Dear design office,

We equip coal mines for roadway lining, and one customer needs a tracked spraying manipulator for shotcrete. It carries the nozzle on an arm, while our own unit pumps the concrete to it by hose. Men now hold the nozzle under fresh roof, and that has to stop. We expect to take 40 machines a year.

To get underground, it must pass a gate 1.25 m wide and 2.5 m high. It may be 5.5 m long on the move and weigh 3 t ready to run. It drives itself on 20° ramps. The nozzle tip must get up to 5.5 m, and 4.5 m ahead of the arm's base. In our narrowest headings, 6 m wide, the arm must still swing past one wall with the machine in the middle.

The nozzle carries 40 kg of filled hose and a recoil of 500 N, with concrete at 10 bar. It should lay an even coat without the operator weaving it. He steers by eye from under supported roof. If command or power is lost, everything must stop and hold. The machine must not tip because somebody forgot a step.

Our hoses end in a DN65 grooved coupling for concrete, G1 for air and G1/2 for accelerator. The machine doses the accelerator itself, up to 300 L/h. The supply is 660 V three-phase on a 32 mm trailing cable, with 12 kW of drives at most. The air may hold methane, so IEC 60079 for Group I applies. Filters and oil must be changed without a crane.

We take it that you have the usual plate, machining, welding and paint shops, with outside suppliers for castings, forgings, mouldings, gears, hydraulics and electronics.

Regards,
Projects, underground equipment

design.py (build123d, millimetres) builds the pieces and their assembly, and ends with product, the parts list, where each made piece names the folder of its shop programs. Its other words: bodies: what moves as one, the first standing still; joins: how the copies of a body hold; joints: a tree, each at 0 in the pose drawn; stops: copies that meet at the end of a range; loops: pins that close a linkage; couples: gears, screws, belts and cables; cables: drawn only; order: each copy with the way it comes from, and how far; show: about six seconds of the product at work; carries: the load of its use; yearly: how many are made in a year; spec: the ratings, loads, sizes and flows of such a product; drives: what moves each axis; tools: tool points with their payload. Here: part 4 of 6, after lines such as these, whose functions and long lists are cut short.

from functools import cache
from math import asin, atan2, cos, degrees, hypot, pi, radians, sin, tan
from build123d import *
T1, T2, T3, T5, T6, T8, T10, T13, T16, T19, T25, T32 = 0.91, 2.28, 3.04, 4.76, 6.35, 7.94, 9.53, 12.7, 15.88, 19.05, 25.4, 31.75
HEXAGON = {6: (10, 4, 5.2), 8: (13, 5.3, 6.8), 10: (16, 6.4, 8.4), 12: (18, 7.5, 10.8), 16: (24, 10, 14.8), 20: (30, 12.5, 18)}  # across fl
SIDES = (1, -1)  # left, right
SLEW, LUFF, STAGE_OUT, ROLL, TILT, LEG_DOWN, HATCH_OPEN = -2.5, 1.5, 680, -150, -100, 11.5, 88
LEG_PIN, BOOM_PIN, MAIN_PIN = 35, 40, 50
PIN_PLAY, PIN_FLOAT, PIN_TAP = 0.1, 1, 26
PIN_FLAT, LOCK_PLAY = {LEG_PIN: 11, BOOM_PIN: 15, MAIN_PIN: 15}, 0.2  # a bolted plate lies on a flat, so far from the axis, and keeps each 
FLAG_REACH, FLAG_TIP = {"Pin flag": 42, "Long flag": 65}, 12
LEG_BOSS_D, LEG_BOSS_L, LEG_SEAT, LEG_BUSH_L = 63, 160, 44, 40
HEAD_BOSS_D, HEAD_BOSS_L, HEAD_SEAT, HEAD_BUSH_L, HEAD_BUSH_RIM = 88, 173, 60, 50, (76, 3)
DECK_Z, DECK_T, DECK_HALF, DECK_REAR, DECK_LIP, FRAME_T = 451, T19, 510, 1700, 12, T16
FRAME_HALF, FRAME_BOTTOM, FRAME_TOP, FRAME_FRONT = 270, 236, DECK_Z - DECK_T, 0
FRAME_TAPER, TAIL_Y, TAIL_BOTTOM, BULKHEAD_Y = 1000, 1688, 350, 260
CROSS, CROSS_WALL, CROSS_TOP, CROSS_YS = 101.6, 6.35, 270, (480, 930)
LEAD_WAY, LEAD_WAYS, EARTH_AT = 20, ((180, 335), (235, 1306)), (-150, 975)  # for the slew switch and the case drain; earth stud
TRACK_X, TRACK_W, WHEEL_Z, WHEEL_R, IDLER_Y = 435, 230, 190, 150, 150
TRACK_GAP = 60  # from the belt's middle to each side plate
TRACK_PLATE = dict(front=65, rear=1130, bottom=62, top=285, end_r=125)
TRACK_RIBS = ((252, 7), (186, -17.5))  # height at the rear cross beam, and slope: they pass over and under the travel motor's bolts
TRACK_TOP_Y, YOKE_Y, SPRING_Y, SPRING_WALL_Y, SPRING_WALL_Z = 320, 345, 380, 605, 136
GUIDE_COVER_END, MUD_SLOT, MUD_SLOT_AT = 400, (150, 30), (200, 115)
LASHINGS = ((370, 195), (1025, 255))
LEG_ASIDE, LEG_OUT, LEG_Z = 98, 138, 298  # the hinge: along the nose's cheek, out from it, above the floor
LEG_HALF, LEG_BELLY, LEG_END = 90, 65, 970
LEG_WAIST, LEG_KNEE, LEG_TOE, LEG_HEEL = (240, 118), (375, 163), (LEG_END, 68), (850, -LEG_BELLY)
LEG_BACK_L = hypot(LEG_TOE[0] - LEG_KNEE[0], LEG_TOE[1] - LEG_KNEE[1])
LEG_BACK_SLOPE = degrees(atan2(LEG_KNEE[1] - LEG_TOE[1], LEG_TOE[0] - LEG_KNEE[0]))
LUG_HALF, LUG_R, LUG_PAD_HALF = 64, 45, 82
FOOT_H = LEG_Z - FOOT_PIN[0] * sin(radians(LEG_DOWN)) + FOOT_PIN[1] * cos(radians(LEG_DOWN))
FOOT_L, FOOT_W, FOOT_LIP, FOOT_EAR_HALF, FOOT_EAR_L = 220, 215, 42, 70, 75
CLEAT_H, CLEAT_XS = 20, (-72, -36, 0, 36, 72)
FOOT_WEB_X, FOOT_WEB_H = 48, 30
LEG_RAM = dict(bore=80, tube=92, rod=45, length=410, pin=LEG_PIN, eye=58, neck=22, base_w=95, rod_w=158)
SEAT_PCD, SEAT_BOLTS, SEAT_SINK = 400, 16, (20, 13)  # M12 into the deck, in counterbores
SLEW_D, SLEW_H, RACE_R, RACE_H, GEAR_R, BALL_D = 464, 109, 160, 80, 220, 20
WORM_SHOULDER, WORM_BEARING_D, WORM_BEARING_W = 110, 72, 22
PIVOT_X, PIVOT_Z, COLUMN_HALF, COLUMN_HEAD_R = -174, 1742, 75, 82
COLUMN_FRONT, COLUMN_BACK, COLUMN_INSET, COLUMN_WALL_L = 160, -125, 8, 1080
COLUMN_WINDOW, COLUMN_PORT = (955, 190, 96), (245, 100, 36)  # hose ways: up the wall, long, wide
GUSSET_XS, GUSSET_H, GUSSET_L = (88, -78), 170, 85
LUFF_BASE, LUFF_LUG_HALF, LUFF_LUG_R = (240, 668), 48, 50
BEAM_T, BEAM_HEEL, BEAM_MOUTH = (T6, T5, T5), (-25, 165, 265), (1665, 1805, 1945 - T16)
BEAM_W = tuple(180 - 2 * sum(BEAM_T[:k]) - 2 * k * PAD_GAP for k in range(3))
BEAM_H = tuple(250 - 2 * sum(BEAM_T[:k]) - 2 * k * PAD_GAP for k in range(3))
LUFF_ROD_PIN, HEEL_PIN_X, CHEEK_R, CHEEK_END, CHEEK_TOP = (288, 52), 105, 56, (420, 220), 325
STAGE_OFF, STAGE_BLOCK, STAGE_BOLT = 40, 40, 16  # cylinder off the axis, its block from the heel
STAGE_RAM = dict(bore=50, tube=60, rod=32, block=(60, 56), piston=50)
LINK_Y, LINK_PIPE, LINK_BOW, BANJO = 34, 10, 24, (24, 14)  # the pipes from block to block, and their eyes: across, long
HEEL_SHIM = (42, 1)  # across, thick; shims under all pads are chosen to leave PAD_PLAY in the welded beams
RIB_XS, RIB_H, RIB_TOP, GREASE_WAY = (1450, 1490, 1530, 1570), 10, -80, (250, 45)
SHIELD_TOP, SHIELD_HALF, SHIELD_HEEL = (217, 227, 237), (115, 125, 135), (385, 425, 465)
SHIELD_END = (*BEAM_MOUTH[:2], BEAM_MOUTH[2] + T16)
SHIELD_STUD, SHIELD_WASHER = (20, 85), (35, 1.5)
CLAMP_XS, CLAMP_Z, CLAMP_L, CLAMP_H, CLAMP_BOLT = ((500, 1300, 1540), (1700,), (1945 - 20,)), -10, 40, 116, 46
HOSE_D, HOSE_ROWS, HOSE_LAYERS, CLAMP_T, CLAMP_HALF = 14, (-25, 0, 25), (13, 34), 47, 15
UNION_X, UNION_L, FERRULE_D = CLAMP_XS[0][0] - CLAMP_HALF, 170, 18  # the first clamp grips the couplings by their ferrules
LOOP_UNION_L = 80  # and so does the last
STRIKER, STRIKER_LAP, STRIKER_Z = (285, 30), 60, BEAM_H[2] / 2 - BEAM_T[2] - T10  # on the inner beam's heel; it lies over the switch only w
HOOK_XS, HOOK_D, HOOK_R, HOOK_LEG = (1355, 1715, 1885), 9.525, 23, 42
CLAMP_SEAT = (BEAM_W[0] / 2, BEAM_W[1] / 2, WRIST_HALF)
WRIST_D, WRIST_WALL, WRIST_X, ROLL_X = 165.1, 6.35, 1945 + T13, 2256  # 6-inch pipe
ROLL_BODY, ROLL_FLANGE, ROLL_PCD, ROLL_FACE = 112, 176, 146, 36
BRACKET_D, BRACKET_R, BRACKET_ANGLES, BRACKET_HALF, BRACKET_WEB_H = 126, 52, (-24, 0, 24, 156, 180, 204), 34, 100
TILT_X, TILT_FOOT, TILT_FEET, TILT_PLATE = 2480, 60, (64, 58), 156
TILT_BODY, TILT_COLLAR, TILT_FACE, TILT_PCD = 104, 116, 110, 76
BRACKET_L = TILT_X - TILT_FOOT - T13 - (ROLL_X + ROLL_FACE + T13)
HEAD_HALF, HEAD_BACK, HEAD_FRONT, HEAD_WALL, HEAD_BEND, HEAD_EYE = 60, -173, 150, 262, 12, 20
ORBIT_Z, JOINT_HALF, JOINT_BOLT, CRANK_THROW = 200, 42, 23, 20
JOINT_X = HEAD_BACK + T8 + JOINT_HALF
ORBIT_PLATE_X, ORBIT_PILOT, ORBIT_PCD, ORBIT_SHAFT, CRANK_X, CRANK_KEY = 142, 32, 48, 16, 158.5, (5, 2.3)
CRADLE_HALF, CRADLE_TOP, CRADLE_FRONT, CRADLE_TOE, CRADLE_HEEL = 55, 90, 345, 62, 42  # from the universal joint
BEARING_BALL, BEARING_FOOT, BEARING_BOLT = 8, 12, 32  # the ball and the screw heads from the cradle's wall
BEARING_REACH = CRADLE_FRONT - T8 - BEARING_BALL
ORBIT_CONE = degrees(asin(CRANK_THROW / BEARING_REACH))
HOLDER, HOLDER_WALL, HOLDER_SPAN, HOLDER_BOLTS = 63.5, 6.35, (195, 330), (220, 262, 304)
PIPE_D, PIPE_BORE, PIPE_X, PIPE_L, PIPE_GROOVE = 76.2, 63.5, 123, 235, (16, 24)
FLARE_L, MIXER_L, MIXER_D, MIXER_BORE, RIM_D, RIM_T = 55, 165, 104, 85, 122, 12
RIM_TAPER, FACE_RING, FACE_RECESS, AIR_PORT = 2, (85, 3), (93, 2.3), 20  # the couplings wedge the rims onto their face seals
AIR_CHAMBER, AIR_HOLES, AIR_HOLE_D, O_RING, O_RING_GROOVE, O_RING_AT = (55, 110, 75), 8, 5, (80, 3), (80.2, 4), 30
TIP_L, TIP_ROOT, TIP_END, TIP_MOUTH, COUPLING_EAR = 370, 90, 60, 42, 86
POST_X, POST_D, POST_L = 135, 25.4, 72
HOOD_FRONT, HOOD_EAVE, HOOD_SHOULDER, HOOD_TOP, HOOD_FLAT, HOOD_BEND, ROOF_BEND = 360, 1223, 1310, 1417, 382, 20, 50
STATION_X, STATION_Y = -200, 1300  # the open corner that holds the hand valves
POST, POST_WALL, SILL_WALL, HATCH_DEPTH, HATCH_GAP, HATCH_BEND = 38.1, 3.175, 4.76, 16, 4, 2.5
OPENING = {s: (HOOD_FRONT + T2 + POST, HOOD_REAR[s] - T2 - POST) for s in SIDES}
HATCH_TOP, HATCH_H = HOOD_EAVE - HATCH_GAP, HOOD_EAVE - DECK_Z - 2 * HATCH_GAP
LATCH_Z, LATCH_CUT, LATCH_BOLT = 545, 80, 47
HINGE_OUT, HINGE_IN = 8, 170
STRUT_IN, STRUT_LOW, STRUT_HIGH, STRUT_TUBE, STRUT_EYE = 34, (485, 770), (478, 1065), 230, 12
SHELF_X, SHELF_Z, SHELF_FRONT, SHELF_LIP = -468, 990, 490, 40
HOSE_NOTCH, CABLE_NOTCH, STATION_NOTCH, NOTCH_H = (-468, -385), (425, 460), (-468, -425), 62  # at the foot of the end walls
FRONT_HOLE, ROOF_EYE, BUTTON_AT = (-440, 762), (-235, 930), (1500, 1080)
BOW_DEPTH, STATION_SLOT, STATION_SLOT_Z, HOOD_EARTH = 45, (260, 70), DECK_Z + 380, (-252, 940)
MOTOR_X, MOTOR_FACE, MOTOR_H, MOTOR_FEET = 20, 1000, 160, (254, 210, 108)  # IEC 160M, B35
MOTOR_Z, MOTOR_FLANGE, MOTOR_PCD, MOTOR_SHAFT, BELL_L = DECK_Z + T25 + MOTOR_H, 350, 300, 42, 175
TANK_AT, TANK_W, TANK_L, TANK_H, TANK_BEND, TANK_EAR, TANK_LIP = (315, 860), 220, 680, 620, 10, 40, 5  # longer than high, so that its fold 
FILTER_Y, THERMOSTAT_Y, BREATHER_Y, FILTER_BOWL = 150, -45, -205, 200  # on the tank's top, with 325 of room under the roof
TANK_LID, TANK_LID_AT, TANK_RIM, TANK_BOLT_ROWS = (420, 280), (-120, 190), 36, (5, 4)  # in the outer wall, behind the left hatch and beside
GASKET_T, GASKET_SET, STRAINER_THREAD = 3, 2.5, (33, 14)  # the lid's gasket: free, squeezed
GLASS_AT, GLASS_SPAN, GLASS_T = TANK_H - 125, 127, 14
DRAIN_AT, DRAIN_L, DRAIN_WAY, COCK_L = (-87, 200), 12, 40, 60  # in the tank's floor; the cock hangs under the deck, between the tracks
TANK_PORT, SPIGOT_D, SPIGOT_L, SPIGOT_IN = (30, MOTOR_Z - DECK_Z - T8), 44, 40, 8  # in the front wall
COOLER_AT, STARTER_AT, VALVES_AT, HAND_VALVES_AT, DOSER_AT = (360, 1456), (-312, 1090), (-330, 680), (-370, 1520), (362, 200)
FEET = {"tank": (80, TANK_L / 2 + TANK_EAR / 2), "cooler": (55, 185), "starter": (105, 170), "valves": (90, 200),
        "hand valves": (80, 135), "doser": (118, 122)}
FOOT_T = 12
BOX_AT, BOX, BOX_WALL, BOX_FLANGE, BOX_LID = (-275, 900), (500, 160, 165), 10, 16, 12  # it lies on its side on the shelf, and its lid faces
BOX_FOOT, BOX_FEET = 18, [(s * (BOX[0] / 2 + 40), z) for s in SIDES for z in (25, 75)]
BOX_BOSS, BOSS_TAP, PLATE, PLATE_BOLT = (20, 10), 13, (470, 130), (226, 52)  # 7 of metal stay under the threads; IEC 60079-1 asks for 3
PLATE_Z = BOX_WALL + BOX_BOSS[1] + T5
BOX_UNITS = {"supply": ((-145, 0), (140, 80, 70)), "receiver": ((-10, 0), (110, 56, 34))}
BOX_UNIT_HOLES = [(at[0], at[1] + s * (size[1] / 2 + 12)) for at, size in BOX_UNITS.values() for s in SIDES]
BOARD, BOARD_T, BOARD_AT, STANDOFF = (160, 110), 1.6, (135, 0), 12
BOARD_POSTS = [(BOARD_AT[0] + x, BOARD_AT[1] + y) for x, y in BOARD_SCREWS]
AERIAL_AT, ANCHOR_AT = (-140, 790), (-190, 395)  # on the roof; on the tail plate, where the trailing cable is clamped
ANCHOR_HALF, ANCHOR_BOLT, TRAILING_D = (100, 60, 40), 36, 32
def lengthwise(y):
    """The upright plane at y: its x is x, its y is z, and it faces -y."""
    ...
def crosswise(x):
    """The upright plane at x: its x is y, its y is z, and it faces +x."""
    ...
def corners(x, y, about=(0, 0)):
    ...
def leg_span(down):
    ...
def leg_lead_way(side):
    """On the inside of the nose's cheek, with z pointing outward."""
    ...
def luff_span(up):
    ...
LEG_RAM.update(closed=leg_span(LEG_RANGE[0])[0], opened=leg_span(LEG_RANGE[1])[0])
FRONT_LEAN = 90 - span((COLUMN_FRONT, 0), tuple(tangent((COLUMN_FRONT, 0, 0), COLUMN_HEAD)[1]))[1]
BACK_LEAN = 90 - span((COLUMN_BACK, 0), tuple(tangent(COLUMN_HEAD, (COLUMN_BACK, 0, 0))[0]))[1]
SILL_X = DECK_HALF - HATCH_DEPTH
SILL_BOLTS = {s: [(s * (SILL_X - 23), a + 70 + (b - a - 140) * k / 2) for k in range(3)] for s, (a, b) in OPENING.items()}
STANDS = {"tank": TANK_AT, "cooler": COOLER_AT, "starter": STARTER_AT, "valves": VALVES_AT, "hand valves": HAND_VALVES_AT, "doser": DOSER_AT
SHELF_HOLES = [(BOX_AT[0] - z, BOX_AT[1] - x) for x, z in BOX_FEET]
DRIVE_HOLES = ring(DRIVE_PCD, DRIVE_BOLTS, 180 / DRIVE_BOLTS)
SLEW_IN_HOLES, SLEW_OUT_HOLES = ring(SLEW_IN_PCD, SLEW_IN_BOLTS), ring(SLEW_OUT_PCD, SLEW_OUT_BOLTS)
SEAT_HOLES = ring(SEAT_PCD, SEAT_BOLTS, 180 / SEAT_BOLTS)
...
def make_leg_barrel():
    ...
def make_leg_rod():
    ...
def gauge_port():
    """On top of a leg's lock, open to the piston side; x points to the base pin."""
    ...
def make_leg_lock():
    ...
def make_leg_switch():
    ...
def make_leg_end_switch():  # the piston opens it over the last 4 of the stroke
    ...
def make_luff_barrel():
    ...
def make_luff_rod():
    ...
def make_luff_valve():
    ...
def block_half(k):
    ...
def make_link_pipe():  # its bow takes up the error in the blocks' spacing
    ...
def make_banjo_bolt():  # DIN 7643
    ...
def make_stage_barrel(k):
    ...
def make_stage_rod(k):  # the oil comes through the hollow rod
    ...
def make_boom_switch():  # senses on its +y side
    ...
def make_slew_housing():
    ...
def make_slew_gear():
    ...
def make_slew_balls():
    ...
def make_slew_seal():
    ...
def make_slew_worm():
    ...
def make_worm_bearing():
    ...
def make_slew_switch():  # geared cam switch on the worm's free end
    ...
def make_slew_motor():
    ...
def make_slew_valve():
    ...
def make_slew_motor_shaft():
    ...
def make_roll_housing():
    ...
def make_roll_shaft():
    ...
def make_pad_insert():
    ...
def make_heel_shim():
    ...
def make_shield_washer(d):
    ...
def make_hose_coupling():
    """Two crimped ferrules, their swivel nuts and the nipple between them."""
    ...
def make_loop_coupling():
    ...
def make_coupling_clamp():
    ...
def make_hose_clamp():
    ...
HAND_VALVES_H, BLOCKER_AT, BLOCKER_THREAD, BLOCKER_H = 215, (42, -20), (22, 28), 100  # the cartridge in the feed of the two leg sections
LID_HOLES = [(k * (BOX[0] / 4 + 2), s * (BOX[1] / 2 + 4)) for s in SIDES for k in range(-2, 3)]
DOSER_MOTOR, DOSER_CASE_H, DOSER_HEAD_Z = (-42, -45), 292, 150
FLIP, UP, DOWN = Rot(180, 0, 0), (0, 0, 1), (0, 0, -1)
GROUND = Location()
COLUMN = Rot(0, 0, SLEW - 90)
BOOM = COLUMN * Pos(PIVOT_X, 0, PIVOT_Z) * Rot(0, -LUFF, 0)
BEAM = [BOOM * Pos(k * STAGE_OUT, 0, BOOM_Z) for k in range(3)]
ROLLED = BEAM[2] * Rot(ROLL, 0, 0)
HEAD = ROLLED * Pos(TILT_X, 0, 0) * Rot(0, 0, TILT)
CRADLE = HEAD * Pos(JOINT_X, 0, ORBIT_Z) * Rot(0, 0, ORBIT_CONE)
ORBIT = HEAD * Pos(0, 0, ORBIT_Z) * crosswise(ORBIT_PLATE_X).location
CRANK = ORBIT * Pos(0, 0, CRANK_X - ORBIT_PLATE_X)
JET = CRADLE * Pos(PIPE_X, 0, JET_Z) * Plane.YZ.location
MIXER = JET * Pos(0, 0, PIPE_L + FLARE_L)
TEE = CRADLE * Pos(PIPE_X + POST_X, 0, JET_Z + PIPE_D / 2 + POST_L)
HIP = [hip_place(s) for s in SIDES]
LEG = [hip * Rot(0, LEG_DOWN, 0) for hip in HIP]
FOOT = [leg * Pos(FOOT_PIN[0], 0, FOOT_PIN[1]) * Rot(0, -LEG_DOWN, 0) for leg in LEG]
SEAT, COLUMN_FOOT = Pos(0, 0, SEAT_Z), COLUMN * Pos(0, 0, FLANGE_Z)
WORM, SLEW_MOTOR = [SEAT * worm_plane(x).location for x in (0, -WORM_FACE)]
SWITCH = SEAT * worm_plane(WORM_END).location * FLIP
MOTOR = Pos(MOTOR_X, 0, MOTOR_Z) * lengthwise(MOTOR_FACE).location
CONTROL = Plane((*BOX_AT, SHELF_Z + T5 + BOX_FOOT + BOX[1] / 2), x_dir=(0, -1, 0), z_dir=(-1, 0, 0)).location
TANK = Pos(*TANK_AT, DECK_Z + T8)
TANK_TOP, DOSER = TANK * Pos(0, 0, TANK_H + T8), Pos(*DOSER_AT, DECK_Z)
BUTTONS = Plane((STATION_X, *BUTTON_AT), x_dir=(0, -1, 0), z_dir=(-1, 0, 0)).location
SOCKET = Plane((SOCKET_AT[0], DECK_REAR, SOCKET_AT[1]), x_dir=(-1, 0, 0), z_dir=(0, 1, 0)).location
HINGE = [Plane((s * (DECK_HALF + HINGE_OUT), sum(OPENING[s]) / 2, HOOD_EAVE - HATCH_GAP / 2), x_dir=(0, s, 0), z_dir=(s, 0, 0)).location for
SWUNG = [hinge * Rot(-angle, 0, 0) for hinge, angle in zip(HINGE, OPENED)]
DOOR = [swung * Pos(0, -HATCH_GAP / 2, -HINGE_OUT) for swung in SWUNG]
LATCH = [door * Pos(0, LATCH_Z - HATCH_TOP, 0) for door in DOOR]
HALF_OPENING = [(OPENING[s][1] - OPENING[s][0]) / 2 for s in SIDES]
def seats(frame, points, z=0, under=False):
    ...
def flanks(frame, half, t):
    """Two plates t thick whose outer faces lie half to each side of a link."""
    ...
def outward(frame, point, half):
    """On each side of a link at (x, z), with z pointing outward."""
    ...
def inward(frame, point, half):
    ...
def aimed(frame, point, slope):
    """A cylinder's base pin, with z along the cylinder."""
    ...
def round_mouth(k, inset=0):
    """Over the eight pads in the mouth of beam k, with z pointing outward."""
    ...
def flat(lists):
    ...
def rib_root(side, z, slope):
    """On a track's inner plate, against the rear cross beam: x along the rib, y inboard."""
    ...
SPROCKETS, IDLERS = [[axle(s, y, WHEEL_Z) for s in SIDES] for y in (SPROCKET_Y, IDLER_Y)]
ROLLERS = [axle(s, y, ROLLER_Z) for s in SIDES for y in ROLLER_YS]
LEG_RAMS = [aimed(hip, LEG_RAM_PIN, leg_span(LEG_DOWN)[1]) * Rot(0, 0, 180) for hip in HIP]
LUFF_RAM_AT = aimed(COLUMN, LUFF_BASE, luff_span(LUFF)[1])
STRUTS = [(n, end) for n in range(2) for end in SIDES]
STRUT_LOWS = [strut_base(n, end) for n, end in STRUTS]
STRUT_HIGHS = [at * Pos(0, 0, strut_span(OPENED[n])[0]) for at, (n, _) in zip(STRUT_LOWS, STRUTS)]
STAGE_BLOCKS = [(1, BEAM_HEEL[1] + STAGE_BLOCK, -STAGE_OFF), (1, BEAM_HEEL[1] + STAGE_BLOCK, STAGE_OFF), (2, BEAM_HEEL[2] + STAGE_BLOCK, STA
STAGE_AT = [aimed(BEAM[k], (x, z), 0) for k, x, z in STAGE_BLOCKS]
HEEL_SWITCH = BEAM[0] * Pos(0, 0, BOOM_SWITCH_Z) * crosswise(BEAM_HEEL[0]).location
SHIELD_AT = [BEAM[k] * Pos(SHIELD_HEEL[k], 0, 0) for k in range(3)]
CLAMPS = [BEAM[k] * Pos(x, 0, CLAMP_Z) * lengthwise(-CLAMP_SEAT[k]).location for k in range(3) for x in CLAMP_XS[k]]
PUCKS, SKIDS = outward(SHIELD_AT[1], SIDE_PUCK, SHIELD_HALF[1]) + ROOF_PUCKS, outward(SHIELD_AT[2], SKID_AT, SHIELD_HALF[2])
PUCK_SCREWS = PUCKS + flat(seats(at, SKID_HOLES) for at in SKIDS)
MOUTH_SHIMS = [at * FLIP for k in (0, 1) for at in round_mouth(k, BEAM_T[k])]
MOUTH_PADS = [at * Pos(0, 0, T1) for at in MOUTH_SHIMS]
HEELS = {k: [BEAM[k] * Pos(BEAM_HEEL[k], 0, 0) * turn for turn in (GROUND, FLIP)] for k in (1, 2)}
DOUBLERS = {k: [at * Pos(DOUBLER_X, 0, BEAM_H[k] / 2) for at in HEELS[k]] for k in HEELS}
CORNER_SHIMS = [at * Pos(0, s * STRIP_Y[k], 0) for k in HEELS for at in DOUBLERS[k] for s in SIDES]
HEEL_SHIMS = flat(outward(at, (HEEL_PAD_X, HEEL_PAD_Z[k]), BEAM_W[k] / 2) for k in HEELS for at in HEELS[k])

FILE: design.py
LINKS = [BEAM[1] * Plane((BEAM_HEEL[1] + STAGE_BLOCK - STAGE_RAM["block"][0] / 2, s * LINK_Y, 0), x_dir=(0, 0, s), z_dir=(-1, 0, 0)).location for s in SIDES]
FRONT_WALL = (COLUMN_FOOT * Pos(COLUMN_FRONT - COLUMN_INSET / cos(radians(FRONT_LEAN)), 0, 0) * Rot(0, FRONT_LEAN, 0)
              * Pos(0, 0, -T10 * tan(radians(FRONT_LEAN))) * crosswise(-T10).location)
BACK_WALL = COLUMN_FOOT * Pos(COLUMN_BACK + COLUMN_INSET, 0, 0) * Rot(0, BACK_LEAN, 0) * Plane.YZ.location
GLASS, TANK_MOUTH = [TANK * Pos(0, *at) * crosswise(TANK_W / 2).location for at in ((0, GLASS_AT), TANK_LID_AT)]
SUCTION, DRAIN = TANK * Pos(TANK_PORT[0], SPIGOT_IN - TANK_L / 2, TANK_PORT[1]) * Rot(90, 0, 0), TANK * Pos(*DRAIN_AT, 0) * FLIP
ANCHOR = Pos(ANCHOR_AT[0], TAIL_Y - 10 + ANCHOR_HALF[2], ANCHOR_AT[1]) * Rot(-90, 0, 0)
UNDER_SHIELD = Pos(0, 0, -T2) * FLIP
COUPLINGS = [MIXER * Pos(0, 0, z) for z in (0, MIXER_L)]
COUPLING_HALVES = [at * Rot(0, 0, angle) for at in COUPLINGS for angle in (0, 180)]
ROLL_AT, BRACKET = [ROLLED * crosswise(x).location for x in (ROLL_X, ROLL_X + ROLL_FACE)]
WRIST_NOSE, TILT_AT = BEAM[2] * crosswise(ROLL_X).location, ROLLED * Pos(TILT_X, 0, 0)
BEARING = CRADLE * crosswise(CRADLE_FRONT - T8).location * FLIP
LEG_PIVOTS = flat(zip(HIP, FOOT))
PIN_LINKS = {"Leg pin": list(zip(LEG, SIDES)), "Leg cylinder pin": list(zip(HIP, SIDES)), "Boom pin": [(BOOM, 1)], "Luff base pin": [(COLUMN, 1)],
             "Main pin": [(BOOM, -1)]}  # the links that carry them, and the side of the locking plate


def pin_fittings(name, face):
    """The places of a pin and of what holds it, in the order of fitting; face lies under the locking plate."""
    d, half, plate, _ = PINS[name]
    start, bolts = face * Pos(0, 0, -2 * half - PIN_FLOAT / 2), seats(face, lock_bolts(name), T6)
    if plate not in FLAG_REACH:
        return {name: [start], plate: [face * Pos(PIN_FLAT[d] + LOCK_PLAY, 0, 0)], "Lock bolt": bolts}
    ends = [face * Pos(0, 0, T6 + PIN_FLOAT / 2), start * FLIP]
    return {name: [start], plate: [face], "Lock bolt": bolts, "Main keeper" if d == MAIN_PIN else "Keeper": ends, "Keeper bolt": [at * Pos(0, 0, T6) for at in ends]}


def lay_pins():
    """The places of all these pieces, and for each pin the copies that belong to it."""
    places, sets = {}, {}
    for name, (_, half, _, flats) in PINS.items():
        faces = [link * Pos(x, side * half, z) * Rot(0, -angle, 0) * Rot(-90 * side, 0, 0) for link, side in PIN_LINKS[name] for (x, z), angle in flats.items()]
        for number, face in enumerate(faces, 1):
            for piece, new in pin_fittings(name, face).items():
                laid = places.setdefault(piece, [])
                sets.setdefault(f"{name}-{number}", []).append([f"{piece}-{len(laid) + k + 1}" for k in range(len(new))])
                laid += new
    return places, sets


PIN_PLACES, PIN_SETS = lay_pins()
PLACES = {
    # main frame
    "Deck": [Pos(0, 0, FRAME_TOP)],
    "Frame nose": [Pos(0, 0, FRAME_BOTTOM)], "Nose floor": [Pos(0, 0, FRAME_BOTTOM)],
    "Frame side": [crosswise(x).location for x in (FRAME_HALF - FRAME_T, -FRAME_HALF)],
    "Bulkhead": [lengthwise(BULKHEAD_Y).location],
    "Tail plate": [lengthwise(TAIL_Y - 10).location],
    "Cross beam": [Pos(0, y, CROSS_TOP - CROSS / 2) * crosswise(TRACK_GAP + T13 - TRACK_X).location for y in CROSS_YS],
    "Slew seat": [Pos(0, 0, DECK_Z)], "Seat screw": seats(GROUND, SEAT_HOLES, DECK_Z + T25 - SEAT_SINK[1]),
    "Motor rail": [Pos(MOTOR_X + s * MOTOR_FEET[0] / 2, MOTOR_FACE, DECK_Z) for s in SIDES],
    "Lug pad": [hip * crosswise(-LEG_OUT).location for hip in HIP], "Nose grommet": [leg_lead_way(s) for s in SIDES],
    "Leg lug": flat(flanks(hip, LUG_HALF, T16) for hip in HIP),
    "Track inner plate": [crosswise(x).location for x in (TRACK_X - TRACK_GAP - T13, TRACK_GAP - TRACK_X)],
    "Track rib": [rib_root(s, *rib) for s in SIDES for rib in TRACK_RIBS],
    "Track outer plate": [crosswise(x).location for x in (TRACK_X + TRACK_GAP, -TRACK_X - TRACK_GAP - T13)],
    "Guide cover": [crosswise(x).location for x in (TRACK_X + TRACK_GAP + T13, -TRACK_X - TRACK_GAP - T13 - T3)],
    "Track top": [Pos(s * TRACK_X, 0, TRACK_PLATE["top"] - 8 - T10) for s in SIDES],
    "Spring wall": [Pos(s * TRACK_X, 0, 0) * lengthwise(SPRING_WALL_Y + T16).location for s in SIDES],
    # undercarriage
    "Track belt": IDLERS, "Idler wheel": IDLERS, "Idler yoke": IDLERS, "Track tensioner": IDLERS,
    "Recoil spring": [Pos(s * TRACK_X, 0, WHEEL_Z) * lengthwise(SPRING_WALL_Y).location for s in SIDES],
    "Tension nut": [Pos(s * TRACK_X, SPRING_WALL_Y + T16 + y, WHEEL_Z) * Rot(-90, 0, 0) for s in SIDES for y in (0, HEXAGON[20][2])],
    "Travel motor": SPROCKETS, "Travel hub": SPROCKETS,
    "Travel motor bolt": flat(seats(at, DRIVE_HOLES, -TRACK_GAP - T13, True) for at in SPROCKETS),
    "Sprocket": [at * Pos(0, 0, -T13) for at in SPROCKETS],
    "Sprocket bolt": flat(seats(at, DRIVE_HOLES, T13) for at in SPROCKETS),
    "Roller shell": ROLLERS, "Roller axle": ROLLERS,
    "Roller bolt": [at * turn * Pos(0, 0, TRACK_GAP + T13) for turn in (GROUND, FLIP) for at in ROLLERS],
    "Lashing ring": [Plane((s * (TRACK_X + TRACK_GAP + T13 + T3 * (y < GUIDE_COVER_END)), y, z), x_dir=(0, s, 0), z_dir=(s, 0, 0)).location
                     for s in SIDES for y, z in LASHINGS],
    # legs
    "Leg side": flat(flanks(leg, LEG_HALF, T10) for leg in LEG),
    "Leg back": [leg * Pos(LEG_KNEE[0], 0, LEG_KNEE[1]) * Rot(0, LEG_BACK_SLOPE, 0) * turn for leg in LEG for turn in (GROUND, Pos(LEG_BACK_L, 0, 0) * Rot(0, 0, 180))],
    "Leg belly": [leg * Pos(0, 0, 6 - LEG_BELLY) for leg in LEG],
    "Foot sole": [foot * Pos(0, 0, CLEAT_H - FOOT_H) for foot in FOOT],
    "Foot ear": flat(flanks(foot, FOOT_EAR_HALF, T13) for foot in FOOT),
    "Foot web": [foot * Pos(0, 0, CLEAT_H + T6 - FOOT_H) * crosswise(FOOT_WEB_X).location for foot in FOOT],
    "Foot cleat": [foot * Pos(0, 0, -FOOT_H) * crosswise(x - T10 / 2).location for foot in FOOT for x in CLEAT_XS],
    "Leg boss": [inward(at, (0, 0), LEG_BOSS_L / 2)[0] for at in LEG_PIVOTS],
    "Leg bush": flat(inward(at, (0, 0), LEG_BOSS_L / 2) for at in LEG_PIVOTS),
    "Grease nipple": [at * crosswise(LEG_BOSS_D / 2).location for at in LEG_PIVOTS] + [COLUMN * Pos(PIVOT_X, 0, PIVOT_Z) * Rot(0, 0, 180) * crosswise(HEAD_BOSS_D / 2).location],
    "Leg barrel": LEG_RAMS, "Leg lock": LEG_RAMS, "Leg switch": [at * gauge_port().location for at in LEG_RAMS],
    "Leg end switch": [at * Rot(0, 0, END_SWITCH_AT[1]) * Pos(END_SWITCH_AT[0], 0, LEG_RAM["length"]) for at in LEG_RAMS],
    "Leg rod": [at * Pos(0, 0, leg_span(LEG_DOWN)[0]) for at in LEG_RAMS],
    # pins
    **PIN_PLACES,
    # slew drive and column
    "Slew housing": [SEAT], "Slew gear": [COLUMN * SEAT],
    "Slew balls": [SEAT * Pos(0, 0, RACE_H / 2 + 8)],
    "Slew seal": [SEAT * Pos(0, 0, SLEW_H - 15)],
    "Slew worm": [WORM], "Worm bearing": [WORM * turn * Pos(0, 0, WORM_SHOULDER) for turn in (GROUND, FLIP)],
    "Slew switch": [SWITCH], "Switch screw": seats(SWITCH, SWITCH_HOLES, 6),
    "Slew motor": [SLEW_MOTOR], "Slew valve": [SLEW_MOTOR], "Slew motor shaft": [SLEW_MOTOR],
    "Slew motor screw": seats(SLEW_MOTOR, SAE_A, 14),
    "Slew base screw": seats(SEAT, SLEW_IN_HOLES, RACE_H),
    "Flange ring": [COLUMN_FOOT * Pos(0, 0, -T25 - T13)], "Column flange": [COLUMN_FOOT * Pos(0, 0, -T25)], "Flange plug": seats(COLUMN_FOOT, KEY_WAYS),
    "Column screw": seats(COLUMN_FOOT, SLEW_OUT_HOLES),
    "Column side": flanks(COLUMN_FOOT, COLUMN_HALF, T10),
    "Column front": [FRONT_WALL], "Port trim": [FRONT_WALL * Pos(0, COLUMN_PORT[0], 0)],
    "Column back": [BACK_WALL], "Window trim": [BACK_WALL * Pos(0, COLUMN_WINDOW[0], T10) * FLIP * Rot(0, 0, 90)],
    "Gusset": [COLUMN_FOOT * Pos(x, s * COLUMN_HALF, 0) * Rot(0, 0, 90 - 90 * s) * crosswise(-T10 / 2).location for s in SIDES for x in GUSSET_XS],
    "Luff lug": flanks(COLUMN_FOOT, LUFF_LUG_HALF, T16),
    "Head boss": [inward(COLUMN, (PIVOT_X, PIVOT_Z), HEAD_BOSS_L / 2)[0] * Rot(0, 0, 180)],
    "Main bush": outward(COLUMN, (PIVOT_X, PIVOT_Z), HEAD_BOSS_L / 2),
    "Luff barrel": [LUFF_RAM_AT], "Luff valve": [LUFF_RAM_AT],
    "Luff rod": [LUFF_RAM_AT * Pos(0, 0, luff_span(LUFF)[0])],
    # boom
    **{f"{name} shell": [BEAM[k] * Pos(BEAM_HEEL[k], 0, 0) * turn for turn in (GROUND, FLIP)] for k, name in enumerate(("Outer", "Middle", "Inner"))},
    **{f"{name} shield": [SHIELD_AT[k]] for k, name in enumerate(("Outer", "Middle", "Inner"))},
    **{f"{name} shield end": [BEAM[k] * crosswise(SHIELD_END[k]).location] for k, name in enumerate(("Outer", "Middle", "Inner"))},
    "Boom cheek": flanks(BOOM, BEAM_W[0] / 2 + T13, T13),
    "Cheek boss": inward(BOOM, LUFF_ROD_PIN, BEAM_W[0] / 2),
    "Heel plate": [BEAM[0] * crosswise(BEAM_HEEL[0] - T6).location],
    "Boom switch": [HEEL_SWITCH], "Boom switch screw": seats(HEEL_SWITCH, BOOM_SWITCH_HOLES, -T6, True), "Striker": [HEELS[2][0] * Pos(0, 0, STRIKER_Z)],
    "Outer collar": [BEAM[0] * crosswise(BEAM_MOUTH[0] - T19).location],
    "Middle collar": [BEAM[1] * crosswise(BEAM_MOUTH[1] - T19).location],
    "Inner flange": [BEAM[2] * crosswise(BEAM_MOUTH[2]).location],
    "Heel shim": HEEL_SHIMS, "Heel pad": [at * Pos(0, 0, HEEL_SHIM[1]) for at in HEEL_SHIMS],
    "Middle doubler": DOUBLERS[1], "Inner doubler": DOUBLERS[2], "Corner pad": [at * Pos(0, 0, T1) for at in CORNER_SHIMS],
    "Pad shim": MOUTH_SHIMS + CORNER_SHIMS, "Mouth pad": MOUTH_PADS,
    "Pad insert": flat(seats(at, PAD_HOLES) for at in MOUTH_PADS) + [at * UNDER_SHIELD for at in PUCK_SCREWS],
    **{f"{name} pad bolt": flat(seats(at, PAD_HOLES) for at in round_mouth(k)) for k, name in enumerate(("Outer", "Middle"))},
    "Mouth rib": [BEAM[0] * crosswise(x).location for x in RIB_XS],
    "Cheek plug": outward(BEAM[0], GREASE_WAY, BEAM_W[0] / 2 + T13),
    "First stage barrel": STAGE_AT[:1], "First stage rod": [aimed(BEAM[0], (HEEL_PIN_X, -STAGE_OFF), 0)],
    "Second stage barrel": STAGE_AT[2:], "Second stage rod": STAGE_AT[1:2],
    "Stage bolt": flat(outward(BEAM[k], (x + s * STAGE_BOLT, z), BEAM_W[k] / 2) for k, x, z in STAGE_BLOCKS for s in SIDES),
    "Stage shim": flat(outward(BEAM[k], (x, z), block_half(k)) for k, x, z in STAGE_BLOCKS),
    "Link pipe": LINKS, "Banjo bolt": flat(seats(at, [(s * STAGE_OFF, 0) for s in SIDES], BANJO[1]) for at in LINKS),
    "Shield bolt": flat(seats(BEAM[k] * crosswise(SHIELD_END[k]).location, SHIELD_HOLES, T3) for k in range(3)),
    "Shield stud": outward(SHIELD_AT[0], SHIELD_STUD, BEAM_W[0] / 2),
    "Shield washer": outward(SHIELD_AT[0], SHIELD_STUD, SHIELD_HALF[0]), "Shield screw": outward(SHIELD_AT[0], SHIELD_STUD, SHIELD_HALF[0] + SHIELD_WASHER[1]),
    "Shield puck": [at * UNDER_SHIELD for at in PUCKS], "Shield skid": [at * UNDER_SHIELD for at in SKIDS], "Puck screw": PUCK_SCREWS[2:],
    "Puck washer": PUCKS[:2], "Side puck screw": [at * Pos(0, 0, SHIELD_WASHER[1]) for at in PUCKS[:2]],
    "Hose coupling": seats(BEAM[0] * crosswise(UNION_X).location, [(-CLAMP_SEAT[0] - T10 - layer, CLAMP_Z + row) for layer in HOSE_LAYERS for row in HOSE_ROWS]),
    "Loop coupling": seats(BEAM[2] * crosswise(CLAMP_XS[2][0] + CLAMP_HALF - LOOP_UNION_L).location,
                           [(-CLAMP_SEAT[2] - T10 - layer, CLAMP_Z + row) for layer in HOSE_LAYERS for row in HOSE_ROWS]),
    "Clamp pad": CLAMPS, "Coupling clamp": [CLAMPS[k] * Pos(0, 0, T10) for k in (0, -1)], "Hose clamp": [at * Pos(0, 0, T10) for at in CLAMPS[1:-1]],
    "Clamp bolt": flat(seats(at, [(0, s * CLAMP_BOLT) for s in SIDES], T10 + CLAMP_T) for at in CLAMPS),
    "Hose hook": [BEAM[k] * Pos(HOOK_XS[k], 0, -BEAM_H[k] / 2) for k in range(3)],
    # wrist
    "Wrist flange": [BEAM[2] * crosswise(WRIST_X - T13).location],
    "Wrist screw": seats(BEAM[2] * crosswise(WRIST_X).location, WRIST_HOLES),
    "Wrist tube": [BEAM[2] * crosswise(WRIST_X).location],
    "Wrist ring": [WRIST_NOSE * Pos(0, 0, -T16)],
    "Roll housing": [WRIST_NOSE], "Roll shaft": [ROLL_AT],
    "Roll screw": seats(WRIST_NOSE, ROLL_HOLES, 11),
    "Bracket flange": [BRACKET], "Bracket screw": seats(BRACKET, BRACKET_HOLES, T13),
    "Bracket web": flanks(ROLLED * Pos(ROLL_X + ROLL_FACE + T13, 0, 0), BRACKET_HALF, T10),
    "Bracket plate": [BRACKET * Pos(0, 0, T13 + BRACKET_L)],
    "Tilt housing": [TILT_AT], "Tilt valve": [TILT_AT], "Tilt shaft": [HEAD],
    "Tilt screw": seats(TILT_AT * crosswise(15 - TILT_FOOT).location, corners(*TILT_FEET)),
    # spray head
    "Head base": [HEAD], "Head cheek": flanks(HEAD, HEAD_HALF + T6, T6),
    "Head screw": seats(HEAD, TILT_HOLES, TILT_FACE + T8),
    "Orbit plate": [ORBIT], "Orbit motor": [ORBIT], "Orbit shaft": [ORBIT],
    "Orbit screw": seats(ORBIT, ORBIT_HOLES, T8),
    "Crank": [CRANK], "Crank set screw": [CRANK * Pos(-20, 0, T25 / 2) * Rot(0, -90, 0)],
    "Crank pin": [CRANK * Pos(CRANK_THROW, 0, T25)],
    "Bearing ball": [ORBIT * Pos(CRANK_THROW, 0, JOINT_X + BEARING_REACH * cos(radians(ORBIT_CONE)) - ORBIT_PLATE_X)],
    "Bearing housing": [BEARING], "Bearing screw": seats(BEARING, BEARING_HOLES, BEARING_FOOT),
    "Joint yoke": [HEAD * Pos(JOINT_X, 0, ORBIT_Z), CRADLE * Rot(0, 0, 180) * Rot(90, 0, 0)], "Joint cross": [CRADLE],
    "Joint bolt": [*seats(HEAD * crosswise(HEAD_BACK).location, corners(JOINT_BOLT, JOINT_BOLT, (0, ORBIT_Z)), under=True),
                   *seats(CRADLE * crosswise(JOINT_HALF + T8).location, corners(JOINT_BOLT, JOINT_BOLT))],
    "Cradle": [CRADLE],
    "Nozzle holder": [CRADLE * Pos(0, 0, CRADLE_TOP + HOLDER / 2) * crosswise(HOLDER_SPAN[0]).location],
    "Nut bar": [CRADLE * Pos(0, 0, CRADLE_TOP + HOLDER_WALL)],
    "Holder bolt": seats(CRADLE, [(x, 0) for x in HOLDER_BOLTS], CRADLE_TOP - T8, True),
    "Inlet pipe": [JET], "Inlet flare": [JET * Pos(0, 0, PIPE_L)],
    "Mixing body": [MIXER], "Air ring": [MIXER * Pos(0, 0, 0.1)],
    "Air ring seal": [MIXER * Pos(0, 0, z + 0.1) for z in (O_RING_AT, MIXER_L - O_RING_AT)],
    "Face seal": [MIXER * Pos(0, 0, z) for z in (FACE_RECESS[1] / 2, MIXER_L - FACE_RECESS[1] / 2)],
    "Air fitting": [MIXER * Pos(s * MIXER_D / 2, 0, MIXER_L / 2) * Rot(0, 90 * s, 0) for s in SIDES],
    "Nozzle tip": COUPLINGS[1:],
    "Coupling half": COUPLING_HALVES, "Coupling bolt": flat(seats(at * crosswise(15).location, [(COUPLING_EAR, 0)]) for at in COUPLING_HALVES),
    "Tee post": [TEE * Pos(0, 0, -POST_L)], "Injector tee": [TEE],
    # hood
    "Hood front": [GROUND], "Hood back": [GROUND], "Hood roof": [GROUND],
    "Hood post": [Pos(s * (DECK_HALF - POST / 2), y, DECK_Z) for s in SIDES for y in (OPENING[s][0] - POST / 2, OPENING[s][1] + POST / 2)],
    "Left rail": [Pos(DECK_HALF - T2 - POST / 2, 0, HOOD_EAVE + POST / 2) * lengthwise(DECK_REAR - T2).location],
    "Right rail": [Pos(x, 0, z) * lengthwise(STATION_Y - T2).location for x, z in ((T2 + POST / 2 - DECK_HALF, HOOD_EAVE + POST / 2), (SHELF_X + POST / 2, SHELF_Z - POST / 2))],
    "Left sill": [Plane((SILL_X, OPENING[1][0], DECK_Z), x_dir=(-1, 0, 0), z_dir=(0, 1, 0)).location],
    "Right sill": [Plane((-SILL_X, OPENING[-1][1], DECK_Z), x_dir=(1, 0, 0), z_dir=(0, -1, 0)).location],
    "Sill bolt": seats(GROUND, SILL_BOLTS[1] + SILL_BOLTS[-1], FRAME_TOP, True), "Sill nut": seats(GROUND, SILL_BOLTS[1] + SILL_BOLTS[-1], DECK_Z + SILL_WALL),
    "Shelf": [Pos(0, 0, SHELF_Z)], "Cooler baffle": [GROUND],
    "Left hatch": DOOR[:1], "Right hatch": DOOR[1:],
    "Hinge leaf": [HINGE[n] * Pos(end * (HALF_OPENING[n] - HINGE_IN), 0, 0) for n, end in STRUTS],
    "Hinge flap": [SWUNG[n] * Pos(end * (HALF_OPENING[n] - HINGE_IN), 0, 0) for n, end in STRUTS],
    "Latch pan": LATCH, "Latch handle": LATCH,
    "Latch screw": flat(seats(at, corners(LATCH_BOLT, LATCH_BOLT), 2) for at in LATCH),
    "Latch nut": flat(seats(at, corners(LATCH_BOLT, LATCH_BOLT), -T2, True) for at in LATCH),
    "Strut lug": [DOOR[n] * Pos(end * SIDES[n] * (HALF_OPENING[n] - STRUT_IN + STRUT_EYE / 2 + T13 / 2), STRUT_HIGH[1] - HATCH_TOP, STRUT_HIGH[0] - DECK_HALF)
                  * Rot(0, -90, 0) * Pos(0, 0, -T13 / 2) for n, end in STRUTS],
    "Strut boss": [at * crosswise(-STRUT_IN).location for at in STRUT_LOWS],
    "Strut tube": STRUT_LOWS, "Strut rod": STRUT_HIGHS,
    "Strut screw": [at * crosswise(-STRUT_EYE / 2).location for at in STRUT_LOWS + STRUT_HIGHS],
    "Roof eye": [Pos(*ROOF_EYE, HOOD_TOP)], "Roof bow": [lengthwise(ROOF_EYE[1] + T25 / 2).location],
    "Grommet": [Pos(FRONT_HOLE[0], 0, FRONT_HOLE[1]) * lengthwise(HOOD_FRONT + T2).location],
    **{f"{name} notch trim": [Pos(sum(span) / 2, 0, DECK_Z) * lengthwise(HOOD_FRONT + T2).location] for name, span in (("Hose", HOSE_NOTCH), ("Cable", CABLE_NOTCH))},
    "Station notch trim": [Plane((sum(STATION_NOTCH) / 2, STATION_Y - T2, DECK_Z), x_dir=(-1, 0, 0), z_dir=(0, 1, 0)).location],
    "Station slot trim": [Plane((STATION_X + T2, HAND_VALVES_AT[1], STATION_SLOT_Z), x_dir=(0, -1, 0), z_dir=(-1, 0, 0)).location],
    "Deck grommet": seats(GROUND, LEAD_WAYS, FRAME_TOP),
    "Earth stud": [Pos(*EARTH_AT, DECK_Z), Pos(HOOD_EARTH[0], 0, HOOD_EARTH[1]) * lengthwise(STATION_Y - T2).location],
    # power pack
    "Main motor": [MOTOR], "Main rotor": [MOTOR], "Pump coupling": [MOTOR], "Bell housing": [MOTOR],
    "Coupling set screw": [MOTOR * Pos(0, 0, 75) * crosswise(MOTOR_SHAFT / 2 + 16).location],
    "Bell screw": seats(MOTOR, MOTOR_HOLES, 18), "Bell nut": seats(MOTOR, MOTOR_HOLES, -18, True),
    "Gear pump": [MOTOR * Pos(0, 0, BELL_L)], "Pump shaft": [MOTOR * Pos(0, 0, BELL_L)],
    "Pump screw": seats(MOTOR, SAE_A, BELL_L + 14),
    "Motor bolt": [Pos(MOTOR_X + s * MOTOR_FEET[0] / 2, MOTOR_FACE + y, DECK_Z + T25 + FOOT_T) for s in SIDES for y in MOTOR_FOOT_YS],
    "Deck bolt": flat(seats(GROUND, corners(*FEET[name], at), DECK_Z + (T8 if name == "tank" else FOOT_T)) for name, at in STANDS.items()),
    "Tank shell": [TANK], "Tank baffle": [TANK * Pos(0, 0, T3) * Plane.XZ.location], "Tank top": [TANK_TOP * Pos(0, 0, -T8)],
    "Tank outer wall": [TANK * crosswise(TANK_W / 2 - T3).location], "Tank inner wall": [TANK * crosswise(-TANK_W / 2).location],
    "Tank foot": [TANK * Pos(0, 0, -T8) * Rot(0, 0, angle) for angle in (0, 180)],
    "Tank rim": [TANK_MOUTH], "Tank gasket": [TANK_MOUTH * Pos(0, 0, T13)], "Tank lid": [TANK_MOUTH * Pos(0, 0, T13 + GASKET_SET)],
    "Tank bolt": seats(TANK_MOUTH, TANK_HOLES, T13 + GASKET_SET + T6),
    "Suction spigot": [SUCTION], "Suction strainer": [SUCTION * FLIP], "Suction valve": [SUCTION * Pos(0, 0, SPIGOT_L)],
    "Return filter": [TANK_TOP * Pos(0, FILTER_Y, 0)], "Filter bolt": seats(TANK_TOP * Pos(0, FILTER_Y, 0), FILTER_HOLES, 10),

    "Breather": [TANK_TOP * Pos(0, BREATHER_Y, 0)], "Oil thermostat": [TANK_TOP * Pos(0, THERMOSTAT_Y, 0)],
    "Level glass": [GLASS], "Glass bolt": seats(GLASS, GLASS_HOLES, GLASS_T), "Glass nut": seats(GLASS, GLASS_HOLES, -T3, True),
    "Drain socket": [DRAIN], "Drain cock": [DRAIN * Pos(0, 0, DRAIN_L)], "Drain plug": [DRAIN * Pos(0, 0, DRAIN_L + COCK_L)],
    "Oil cooler": [Pos(*COOLER_AT, DECK_Z)], "Valve bank": [Pos(*VALVES_AT, DECK_Z)], "Hand valves": [Pos(*HAND_VALVES_AT, DECK_Z)],
    "Blocking valve": seats(Pos(*HAND_VALVES_AT, DECK_Z), [BLOCKER_AT], HAND_VALVES_H),
    "Doser case": [DOSER], "Doser motor": [DOSER * Pos(*DOSER_MOTOR, DOSER_CASE_H)],
    "Doser head": [DOSER * Pos(0, -225, DOSER_HEAD_Z)], "Doser knob": [DOSER * Pos(0, 55, 135) * crosswise(112).location],
    # electrics
    "Starter": [Pos(*STARTER_AT, DECK_Z)],
    "Control box": [CONTROL], "Box bolt": seats(GROUND, SHELF_HOLES, SHELF_Z + T5 + BOX_FOOT), "Box nut": seats(GROUND, SHELF_HOLES, SHELF_Z, True),
    "Control lid": [CONTROL * Pos(0, 0, BOX[2])], "Lid screw": seats(CONTROL, LID_HOLES, BOX[2] + BOX_LID),
    "Mounting plate": [CONTROL * Pos(0, 0, PLATE_Z - T5)], "Plate screw": seats(CONTROL, corners(*PLATE_BOLT), PLATE_Z),
    "Board standoff": seats(CONTROL, BOARD_POSTS, PLATE_Z),
    "Valve board": seats(CONTROL, [BOARD_AT], PLATE_Z + STANDOFF),
    "Board screw": seats(CONTROL, BOARD_POSTS, PLATE_Z + STANDOFF + BOARD_T),
    "Power supply": seats(CONTROL, [BOX_UNITS["supply"][0]], PLATE_Z), "Radio receiver": seats(CONTROL, [BOX_UNITS["receiver"][0]], PLATE_Z),
    "Unit screw": seats(CONTROL, BOX_UNIT_HOLES, PLATE_Z + 3),
    "Aerial": seats(GROUND, [AERIAL_AT], HOOD_TOP), "Aerial nut": seats(GROUND, [AERIAL_AT], HOOD_TOP - T2, True),
    "Cable anchor": [ANCHOR * FLIP, ANCHOR], "Anchor bolt": seats(ANCHOR, [(s * ANCHOR_BOLT, 0) for s in SIDES], ANCHOR_HALF[2]),
    "Button box": [BUTTONS], "Stop button": [BUTTONS * Pos(0, 25, 70)], "Supply socket": [SOCKET],
    "Wall screw": seats(BUTTONS, corners(45, 85), 6) + seats(SOCKET, corners(42, 42), 6),
    "Wall nut": seats(BUTTONS, corners(45, 85), -T2, True) + seats(SOCKET, corners(42, 42), -T2, True),
}
STANDARD = {
    "Tension nut": "ISO4032 M20", "Travel motor bolt": "ISO4017 M10x25", "Sprocket bolt": "ISO4017 M10x40", "Roller bolt": "ISO4017 M12x25",
    "Keeper bolt": "ISO4017 M12x25", "Slew motor screw": "ISO4762 M12x30", "Slew base screw": "ISO4762 M16x100", "Column screw": "ISO4762 M16x60",
    "Outer pad bolt": "ISO4017 M6x14", "Middle pad bolt": "ISO4017 M6x12", "Stage bolt": "ISO4017 M12x25", "Shield bolt": "ISO4017 M8x16",
    "Shield screw": "ISO7380 M8x16", "Puck screw": "ISO7380 M6x8", "Clamp bolt": "ISO4017 M8x55", "Wrist screw": "ISO4762 M12x25",
    "Roll screw": "ISO4762 M10x25", "Bracket screw": "ISO4762 M10x25", "Tilt screw": "ISO4762 M10x25", "Head screw": "ISO4762 M10x20",
    "Switch screw": "ISO4762 M6x16", "Orbit screw": "ISO4762 M6x16", "Crank set screw": "ISO4026 M6x10", "Bearing screw": "ISO4762 M8x20",
    "Joint bolt": "ISO4017 M8x16", "Holder bolt": "ISO4017 M10x25", "Coupling bolt": "ISO4017 M12x30", "Sill bolt": "ISO4017 M10x35",
    "Coupling set screw": "ISO4026 M8x16", "Latch screw": "ISO7380 M6x12", "Latch nut": "ISO4032 M6", "Bell screw": "ISO4762 M16x55",
    "Bell nut": "ISO4032 M16", "Pump screw": "ISO4762 M12x30", "Motor bolt": "ISO4017 M12x30", "Deck bolt": "ISO4017 M12x25",
    "Filter bolt": "ISO4017 M8x20", "Box bolt": "ISO4017 M8x35", "Box nut": "ISO4032 M8", "Lid screw": "ISO4762 M8x25",
    "Board screw": "ISO4762 M3x6", "Unit screw": "ISO4762 M6x10", "Wall screw": "ISO4762 M8x20", "Wall nut": "ISO4032 M8",
    "Lock bolt": "ISO4017 M8x16", "Tank bolt": "ISO4017 M8x20", "Aerial nut": "ISO4032 M12", "Anchor bolt": "ISO4762 M10x90",
    "Seat screw": "ISO4762 M12x30", "Plate screw": "ISO4762 M6x16", "Boom switch screw": "ISO7380 M6x16", "Side puck screw": "ISO7380 M6x10",
}

if __name__ == "__main__":
    assembly = Compound(children=[
        PLACES["Deck"][0] * make_deck(),  # Deck-1
        PLACES["Frame nose"][0] * make_frame_nose(),  # Frame nose-1
        PLACES["Nose floor"][0] * make_nose_floor(),  # Nose floor-1
        *[at * make_frame_side() for at in PLACES["Frame side"]],  # Frame side
        PLACES["Bulkhead"][0] * make_bulkhead(),  # Bulkhead-1
        PLACES["Tail plate"][0] * make_tail_plate(),  # Tail plate-1
        *[at * make_cross_beam() for at in PLACES["Cross beam"]],  # Cross beam
        PLACES["Slew seat"][0] * make_slew_seat(),  # Slew seat-1
        *[at * make_cap_screw(12, 30) for at in PLACES["Seat screw"]],  # Seat screw
        *[at * make_motor_rail() for at in PLACES["Motor rail"]],  # Motor rail
        *[at * make_lug_pad() for at in PLACES["Lug pad"]],  # Lug pad
        *[at * make_edge_trim(round_outline, LEAD_WAY, 2 * T10) for at in PLACES["Nose grommet"]],  # Nose grommet
        *[at * make_leg_lug() for at in PLACES["Leg lug"]],  # Leg lug
        *[at * make_track_inner_plate() for at in PLACES["Track inner plate"]],  # Track inner plate
        *[at * make_track_rib() for at in PLACES["Track rib"]],  # Track rib
        *[at * make_track_outer_plate() for at in PLACES["Track outer plate"]],  # Track outer plate
        *[at * make_guide_cover() for at in PLACES["Guide cover"]],  # Guide cover
        *[at * make_track_top() for at in PLACES["Track top"]],  # Track top
        *[at * make_spring_wall() for at in PLACES["Spring wall"]],  # Spring wall
        *[at * make_track_belt() for at in PLACES["Track belt"]],  # Track belt
        *[at * make_idler_wheel() for at in PLACES["Idler wheel"]],  # Idler wheel
        *[at * make_idler_yoke() for at in PLACES["Idler yoke"]],  # Idler yoke
        *[at * make_track_tensioner() for at in PLACES["Track tensioner"]],  # Track tensioner
        *[at * make_recoil_spring() for at in PLACES["Recoil spring"]],  # Recoil spring
        *[at * make_nut(20) for at in PLACES["Tension nut"]],  # Tension nut
        *[at * make_travel_motor() for at in PLACES["Travel motor"]],  # Travel motor
        *[at * make_travel_hub() for at in PLACES["Travel hub"]],  # Travel hub
        *[at * make_bolt(10, 25) for at in PLACES["Travel motor bolt"]],  # Travel motor bolt
        *[at * make_sprocket() for at in PLACES["Sprocket"]],  # Sprocket
        *[at * make_bolt(10, 40) for at in PLACES["Sprocket bolt"]],  # Sprocket bolt
        *[at * make_roller_shell() for at in PLACES["Roller shell"]],  # Roller shell
        *[at * make_roller_axle() for at in PLACES["Roller axle"]],  # Roller axle
        *[at * make_bolt(12, 25) for at in PLACES["Roller bolt"]],  # Roller bolt
        *[at * make_lashing_ring() for at in PLACES["Lashing ring"]],  # Lashing ring
        *[at * make_leg_side() for at in PLACES["Leg side"]],  # Leg side
        *[at * make_leg_back() for at in PLACES["Leg back"]],  # Leg back
        *[at * make_leg_belly() for at in PLACES["Leg belly"]],  # Leg belly
        *[at * make_foot_sole() for at in PLACES["Foot sole"]],  # Foot sole
        *[at * make_foot_ear() for at in PLACES["Foot ear"]],  # Foot ear
        *[at * make_foot_web() for at in PLACES["Foot web"]],  # Foot web
        *[at * make_foot_cleat() for at in PLACES["Foot cleat"]],  # Foot cleat
        *[at * make_leg_boss() for at in PLACES["Leg boss"]],  # Leg boss
        *[at * make_leg_bush() for at in PLACES["Leg bush"]],  # Leg bush
        *[at * make_grease_nipple() for at in PLACES["Grease nipple"]],  # Grease nipple
        *[at * make_leg_barrel() for at in PLACES["Leg barrel"]],  # Leg barrel
        *[at * make_leg_lock() for at in PLACES["Leg lock"]],  # Leg lock
        *[at * make_leg_switch() for at in PLACES["Leg switch"]],  # Leg switch
        *[at * make_leg_end_switch() for at in PLACES["Leg end switch"]],  # Leg end switch
        *[at * make_leg_rod() for at in PLACES["Leg rod"]],  # Leg rod
        *[at * make_leg_pin() for at in PLACES["Leg pin"]],  # Leg pin
        *[at * make_leg_cylinder_pin() for at in PLACES["Leg cylinder pin"]],  # Leg cylinder pin
        PLACES["Boom pin"][0] * make_boom_pin(),  # Boom pin-1
        PLACES["Luff base pin"][0] * make_luff_base_pin(),  # Luff base pin-1
        *[at * make_main_pin() for at in PLACES["Main pin"]],  # Main pin
        *[at * make_pin_flag() for at in PLACES["Pin flag"]],  # Pin flag
        *[at * make_long_flag() for at in PLACES["Long flag"]],  # Long flag
        *[at * make_pin_holder() for at in PLACES["Pin holder"]],  # Pin holder
        *[at * make_bolt(8, 16) for at in PLACES["Lock bolt"]],  # Lock bolt
        *[at * make_keeper() for at in PLACES["Keeper"]],  # Keeper
        *[at * make_main_keeper() for at in PLACES["Main keeper"]],  # Main keeper
        *[at * make_bolt(12, 25) for at in PLACES["Keeper bolt"]],  # Keeper bolt
        PLACES["Slew housing"][0] * make_slew_housing(),  # Slew housing-1
        PLACES["Slew gear"][0] * make_slew_gear(),  # Slew gear-1
        PLACES["Slew balls"][0] * make_slew_balls(),  # Slew balls-1
        PLACES["Slew seal"][0] * make_slew_seal(),  # Slew seal-1
        PLACES["Slew worm"][0] * make_slew_worm(),  # Slew worm-1
        *[at * make_worm_bearing() for at in PLACES["Worm bearing"]],  # Worm bearing
        PLACES["Slew switch"][0] * make_slew_switch(),  # Slew switch-1
        *[at * make_cap_screw(6, 16) for at in PLACES["Switch screw"]],  # Switch screw
        PLACES["Slew motor"][0] * make_slew_motor(),  # Slew motor-1
        PLACES["Slew valve"][0] * make_slew_valve(),  # Slew valve-1
        PLACES["Slew motor shaft"][0] * make_slew_motor_shaft(),  # Slew motor shaft-1
        *[at * make_cap_screw(12, 30) for at in PLACES["Slew motor screw"]],  # Slew motor screw
        *[at * make_cap_screw(16, 100) for at in PLACES["Slew base screw"]],  # Slew base screw
        PLACES["Flange ring"][0] * make_flange_ring(),  # Flange ring-1
        PLACES["Column flange"][0] * make_column_flange(),  # Column flange-1
        *[at * make_flange_plug() for at in PLACES["Flange plug"]],  # Flange plug
        *[at * make_cap_screw(16, 60) for at in PLACES["Column screw"]],  # Column screw
        *[at * make_column_side() for at in PLACES["Column side"]],  # Column side
        PLACES["Column front"][0] * make_column_front(),  # Column front-1
        PLACES["Port trim"][0] * make_edge_trim(slot_outline, COLUMN_PORT[1:], T10),  # Port trim-1
        PLACES["Column back"][0] * make_column_back(),  # Column back-1
        PLACES["Window trim"][0] * make_edge_trim(slot_outline, COLUMN_WINDOW[1:], T10),  # Window trim-1
        *[at * make_gusset() for at in PLACES["Gusset"]],  # Gusset
        *[at * make_luff_lug() for at in PLACES["Luff lug"]],  # Luff lug
        PLACES["Head boss"][0] * make_head_boss(),  # Head boss-1
        *[at * make_main_bush() for at in PLACES["Main bush"]],  # Main bush
        PLACES["Luff barrel"][0] * make_luff_barrel(),  # Luff barrel-1
        PLACES["Luff valve"][0] * make_luff_valve(),  # Luff valve-1
        PLACES["Luff rod"][0] * make_luff_rod(),  # Luff rod-1
        *[at * make_outer_shell() for at in PLACES["Outer shell"]],  # Outer shell
        *[at * make_middle_shell() for at in PLACES["Middle shell"]],  # Middle shell
        *[at * make_inner_shell() for at in PLACES["Inner shell"]],  # Inner shell
        PLACES["Outer shield"][0] * make_outer_shield(),  # Outer shield-1
        PLACES["Middle shield"][0] * make_middle_shield(),  # Middle shield-1
        PLACES["Inner shield"][0] * make_inner_shield(),  # Inner shield-1
        PLACES["Outer shield end"][0] * make_outer_shield_end(),  # Outer shield end-1
        PLACES["Middle shield end"][0] * make_middle_shield_end(),  # Middle shield end-1
        PLACES["Inner shield end"][0] * make_inner_shield_end(),  # Inner shield end-1
        *[at * make_boom_cheek() for at in PLACES["Boom cheek"]],  # Boom cheek
        *[at * make_cheek_boss() for at in PLACES["Cheek boss"]],  # Cheek boss
        PLACES["Heel plate"][0] * make_heel_plate(),  # Heel plate-1
        PLACES["Boom switch"][0] * make_boom_switch(),  # Boom switch-1
        *[at * make_button_screw(6, 16) for at in PLACES["Boom switch screw"]],  # Boom switch screw
        PLACES["Striker"][0] * make_striker(),  # Striker-1
        PLACES["Outer collar"][0] * make_outer_collar(),  # Outer collar-1
        PLACES["Middle collar"][0] * make_middle_collar(),  # Middle collar-1
        PLACES["Inner flange"][0] * make_inner_flange(),  # Inner flange-1
        *[at * make_mouth_rib() for at in PLACES["Mouth rib"]],  # Mouth rib
        *[at * make_bolt(16, 12) for at in PLACES["Cheek plug"]],  # Cheek plug
        *[at * make_middle_doubler() for at in PLACES["Middle doubler"]],  # Middle doubler
        *[at * make_inner_doubler() for at in PLACES["Inner doubler"]],  # Inner doubler
        *[at * make_corner_pad() for at in PLACES["Corner pad"]],  # Corner pad
        *[at * make_heel_shim() for at in PLACES["Heel shim"]],  # Heel shim
        *[at * make_heel_pad() for at in PLACES["Heel pad"]],  # Heel pad
        *[at * make_pad_shim() for at in PLACES["Pad shim"]],  # Pad shim
        *[at * make_mouth_pad() for at in PLACES["Mouth pad"]],  # Mouth pad
        *[at * make_pad_insert() for at in PLACES["Pad insert"]],  # Pad insert
        *[at * make_bolt(6, 14) for at in PLACES["Outer pad bolt"]],  # Outer pad bolt
        *[at * make_bolt(6, 12) for at in PLACES["Middle pad bolt"]],  # Middle pad bolt
        PLACES["First stage barrel"][0] * make_stage_barrel(1),  # First stage barrel-1
        PLACES["First stage rod"][0] * make_stage_rod(1),  # First stage rod-1
        PLACES["Second stage barrel"][0] * make_stage_barrel(2),  # Second stage barrel-1
        PLACES["Second stage rod"][0] * make_stage_rod(2),  # Second stage rod-1
        *[at * make_bolt(12, 25) for at in PLACES["Stage bolt"]],  # Stage bolt
        *[at * make_stage_shim() for at in PLACES["Stage shim"]],  # Stage shim
        *[at * make_link_pipe() for at in PLACES["Link pipe"]],  # Link pipe
        *[at * make_banjo_bolt() for at in PLACES["Banjo bolt"]],  # Banjo bolt
        *[at * make_bolt(8, 16) for at in PLACES["Shield bolt"]],  # Shield bolt
        *[at * make_shield_stud() for at in PLACES["Shield stud"]],  # Shield stud
        *[at * make_shield_washer(8) for at in PLACES["Shield washer"]],  # Shield washer
        *[at * make_button_screw(8, 16) for at in PLACES["Shield screw"]],  # Shield screw
        *[at * make_shield_puck() for at in PLACES["Shield puck"]],  # Shield puck
        *[at * make_shield_skid() for at in PLACES["Shield skid"]],  # Shield skid
        *[at * make_button_screw(6, 8) for at in PLACES["Puck screw"]],  # Puck screw
        *[at * make_shield_washer(6) for at in PLACES["Puck washer"]],  # Puck washer
        *[at * make_button_screw(6, 10) for at in PLACES["Side puck screw"]],  # Side puck screw
        *[at * make_clamp_pad() for at in PLACES["Clamp pad"]],  # Clamp pad
        *[at * make_coupling_clamp() for at in PLACES["Coupling clamp"]],  # Coupling clamp
        *[at * make_hose_clamp() for at in PLACES["Hose clamp"]],  # Hose clamp
        *[at * make_bolt(8, 55) for at in PLACES["Clamp bolt"]],  # Clamp bolt
        *[at * make_hose_coupling() for at in PLACES["Hose coupling"]],  # Hose coupling
        *[at * make_loop_coupling() for at in PLACES["Loop coupling"]],  # Loop coupling
        *[at * make_hose_hook() for at in PLACES["Hose hook"]],  # Hose hook
        PLACES["Wrist flange"][0] * make_wrist_flange(),  # Wrist flange-1
        *[at * make_cap_screw(12, 25) for at in PLACES["Wrist screw"]],  # Wrist screw
        PLACES["Wrist tube"][0] * make_wrist_tube(),  # Wrist tube-1
        PLACES["Wrist ring"][0] * make_wrist_ring(),  # Wrist ring-1
        PLACES["Roll housing"][0] * make_roll_housing(),  # Roll housing-1
        PLACES["Roll shaft"][0] * make_roll_shaft(),  # Roll shaft-1
        *[at * make_cap_screw(10, 25) for at in PLACES["Roll screw"]],  # Roll screw
        PLACES["Bracket flange"][0] * make_bracket_flange(),  # Bracket flange-1
        *[at * make_cap_screw(10, 25) for at in PLACES["Bracket screw"]],  # Bracket screw
        *[at * make_bracket_web() for at in PLACES["Bracket web"]],  # Bracket web
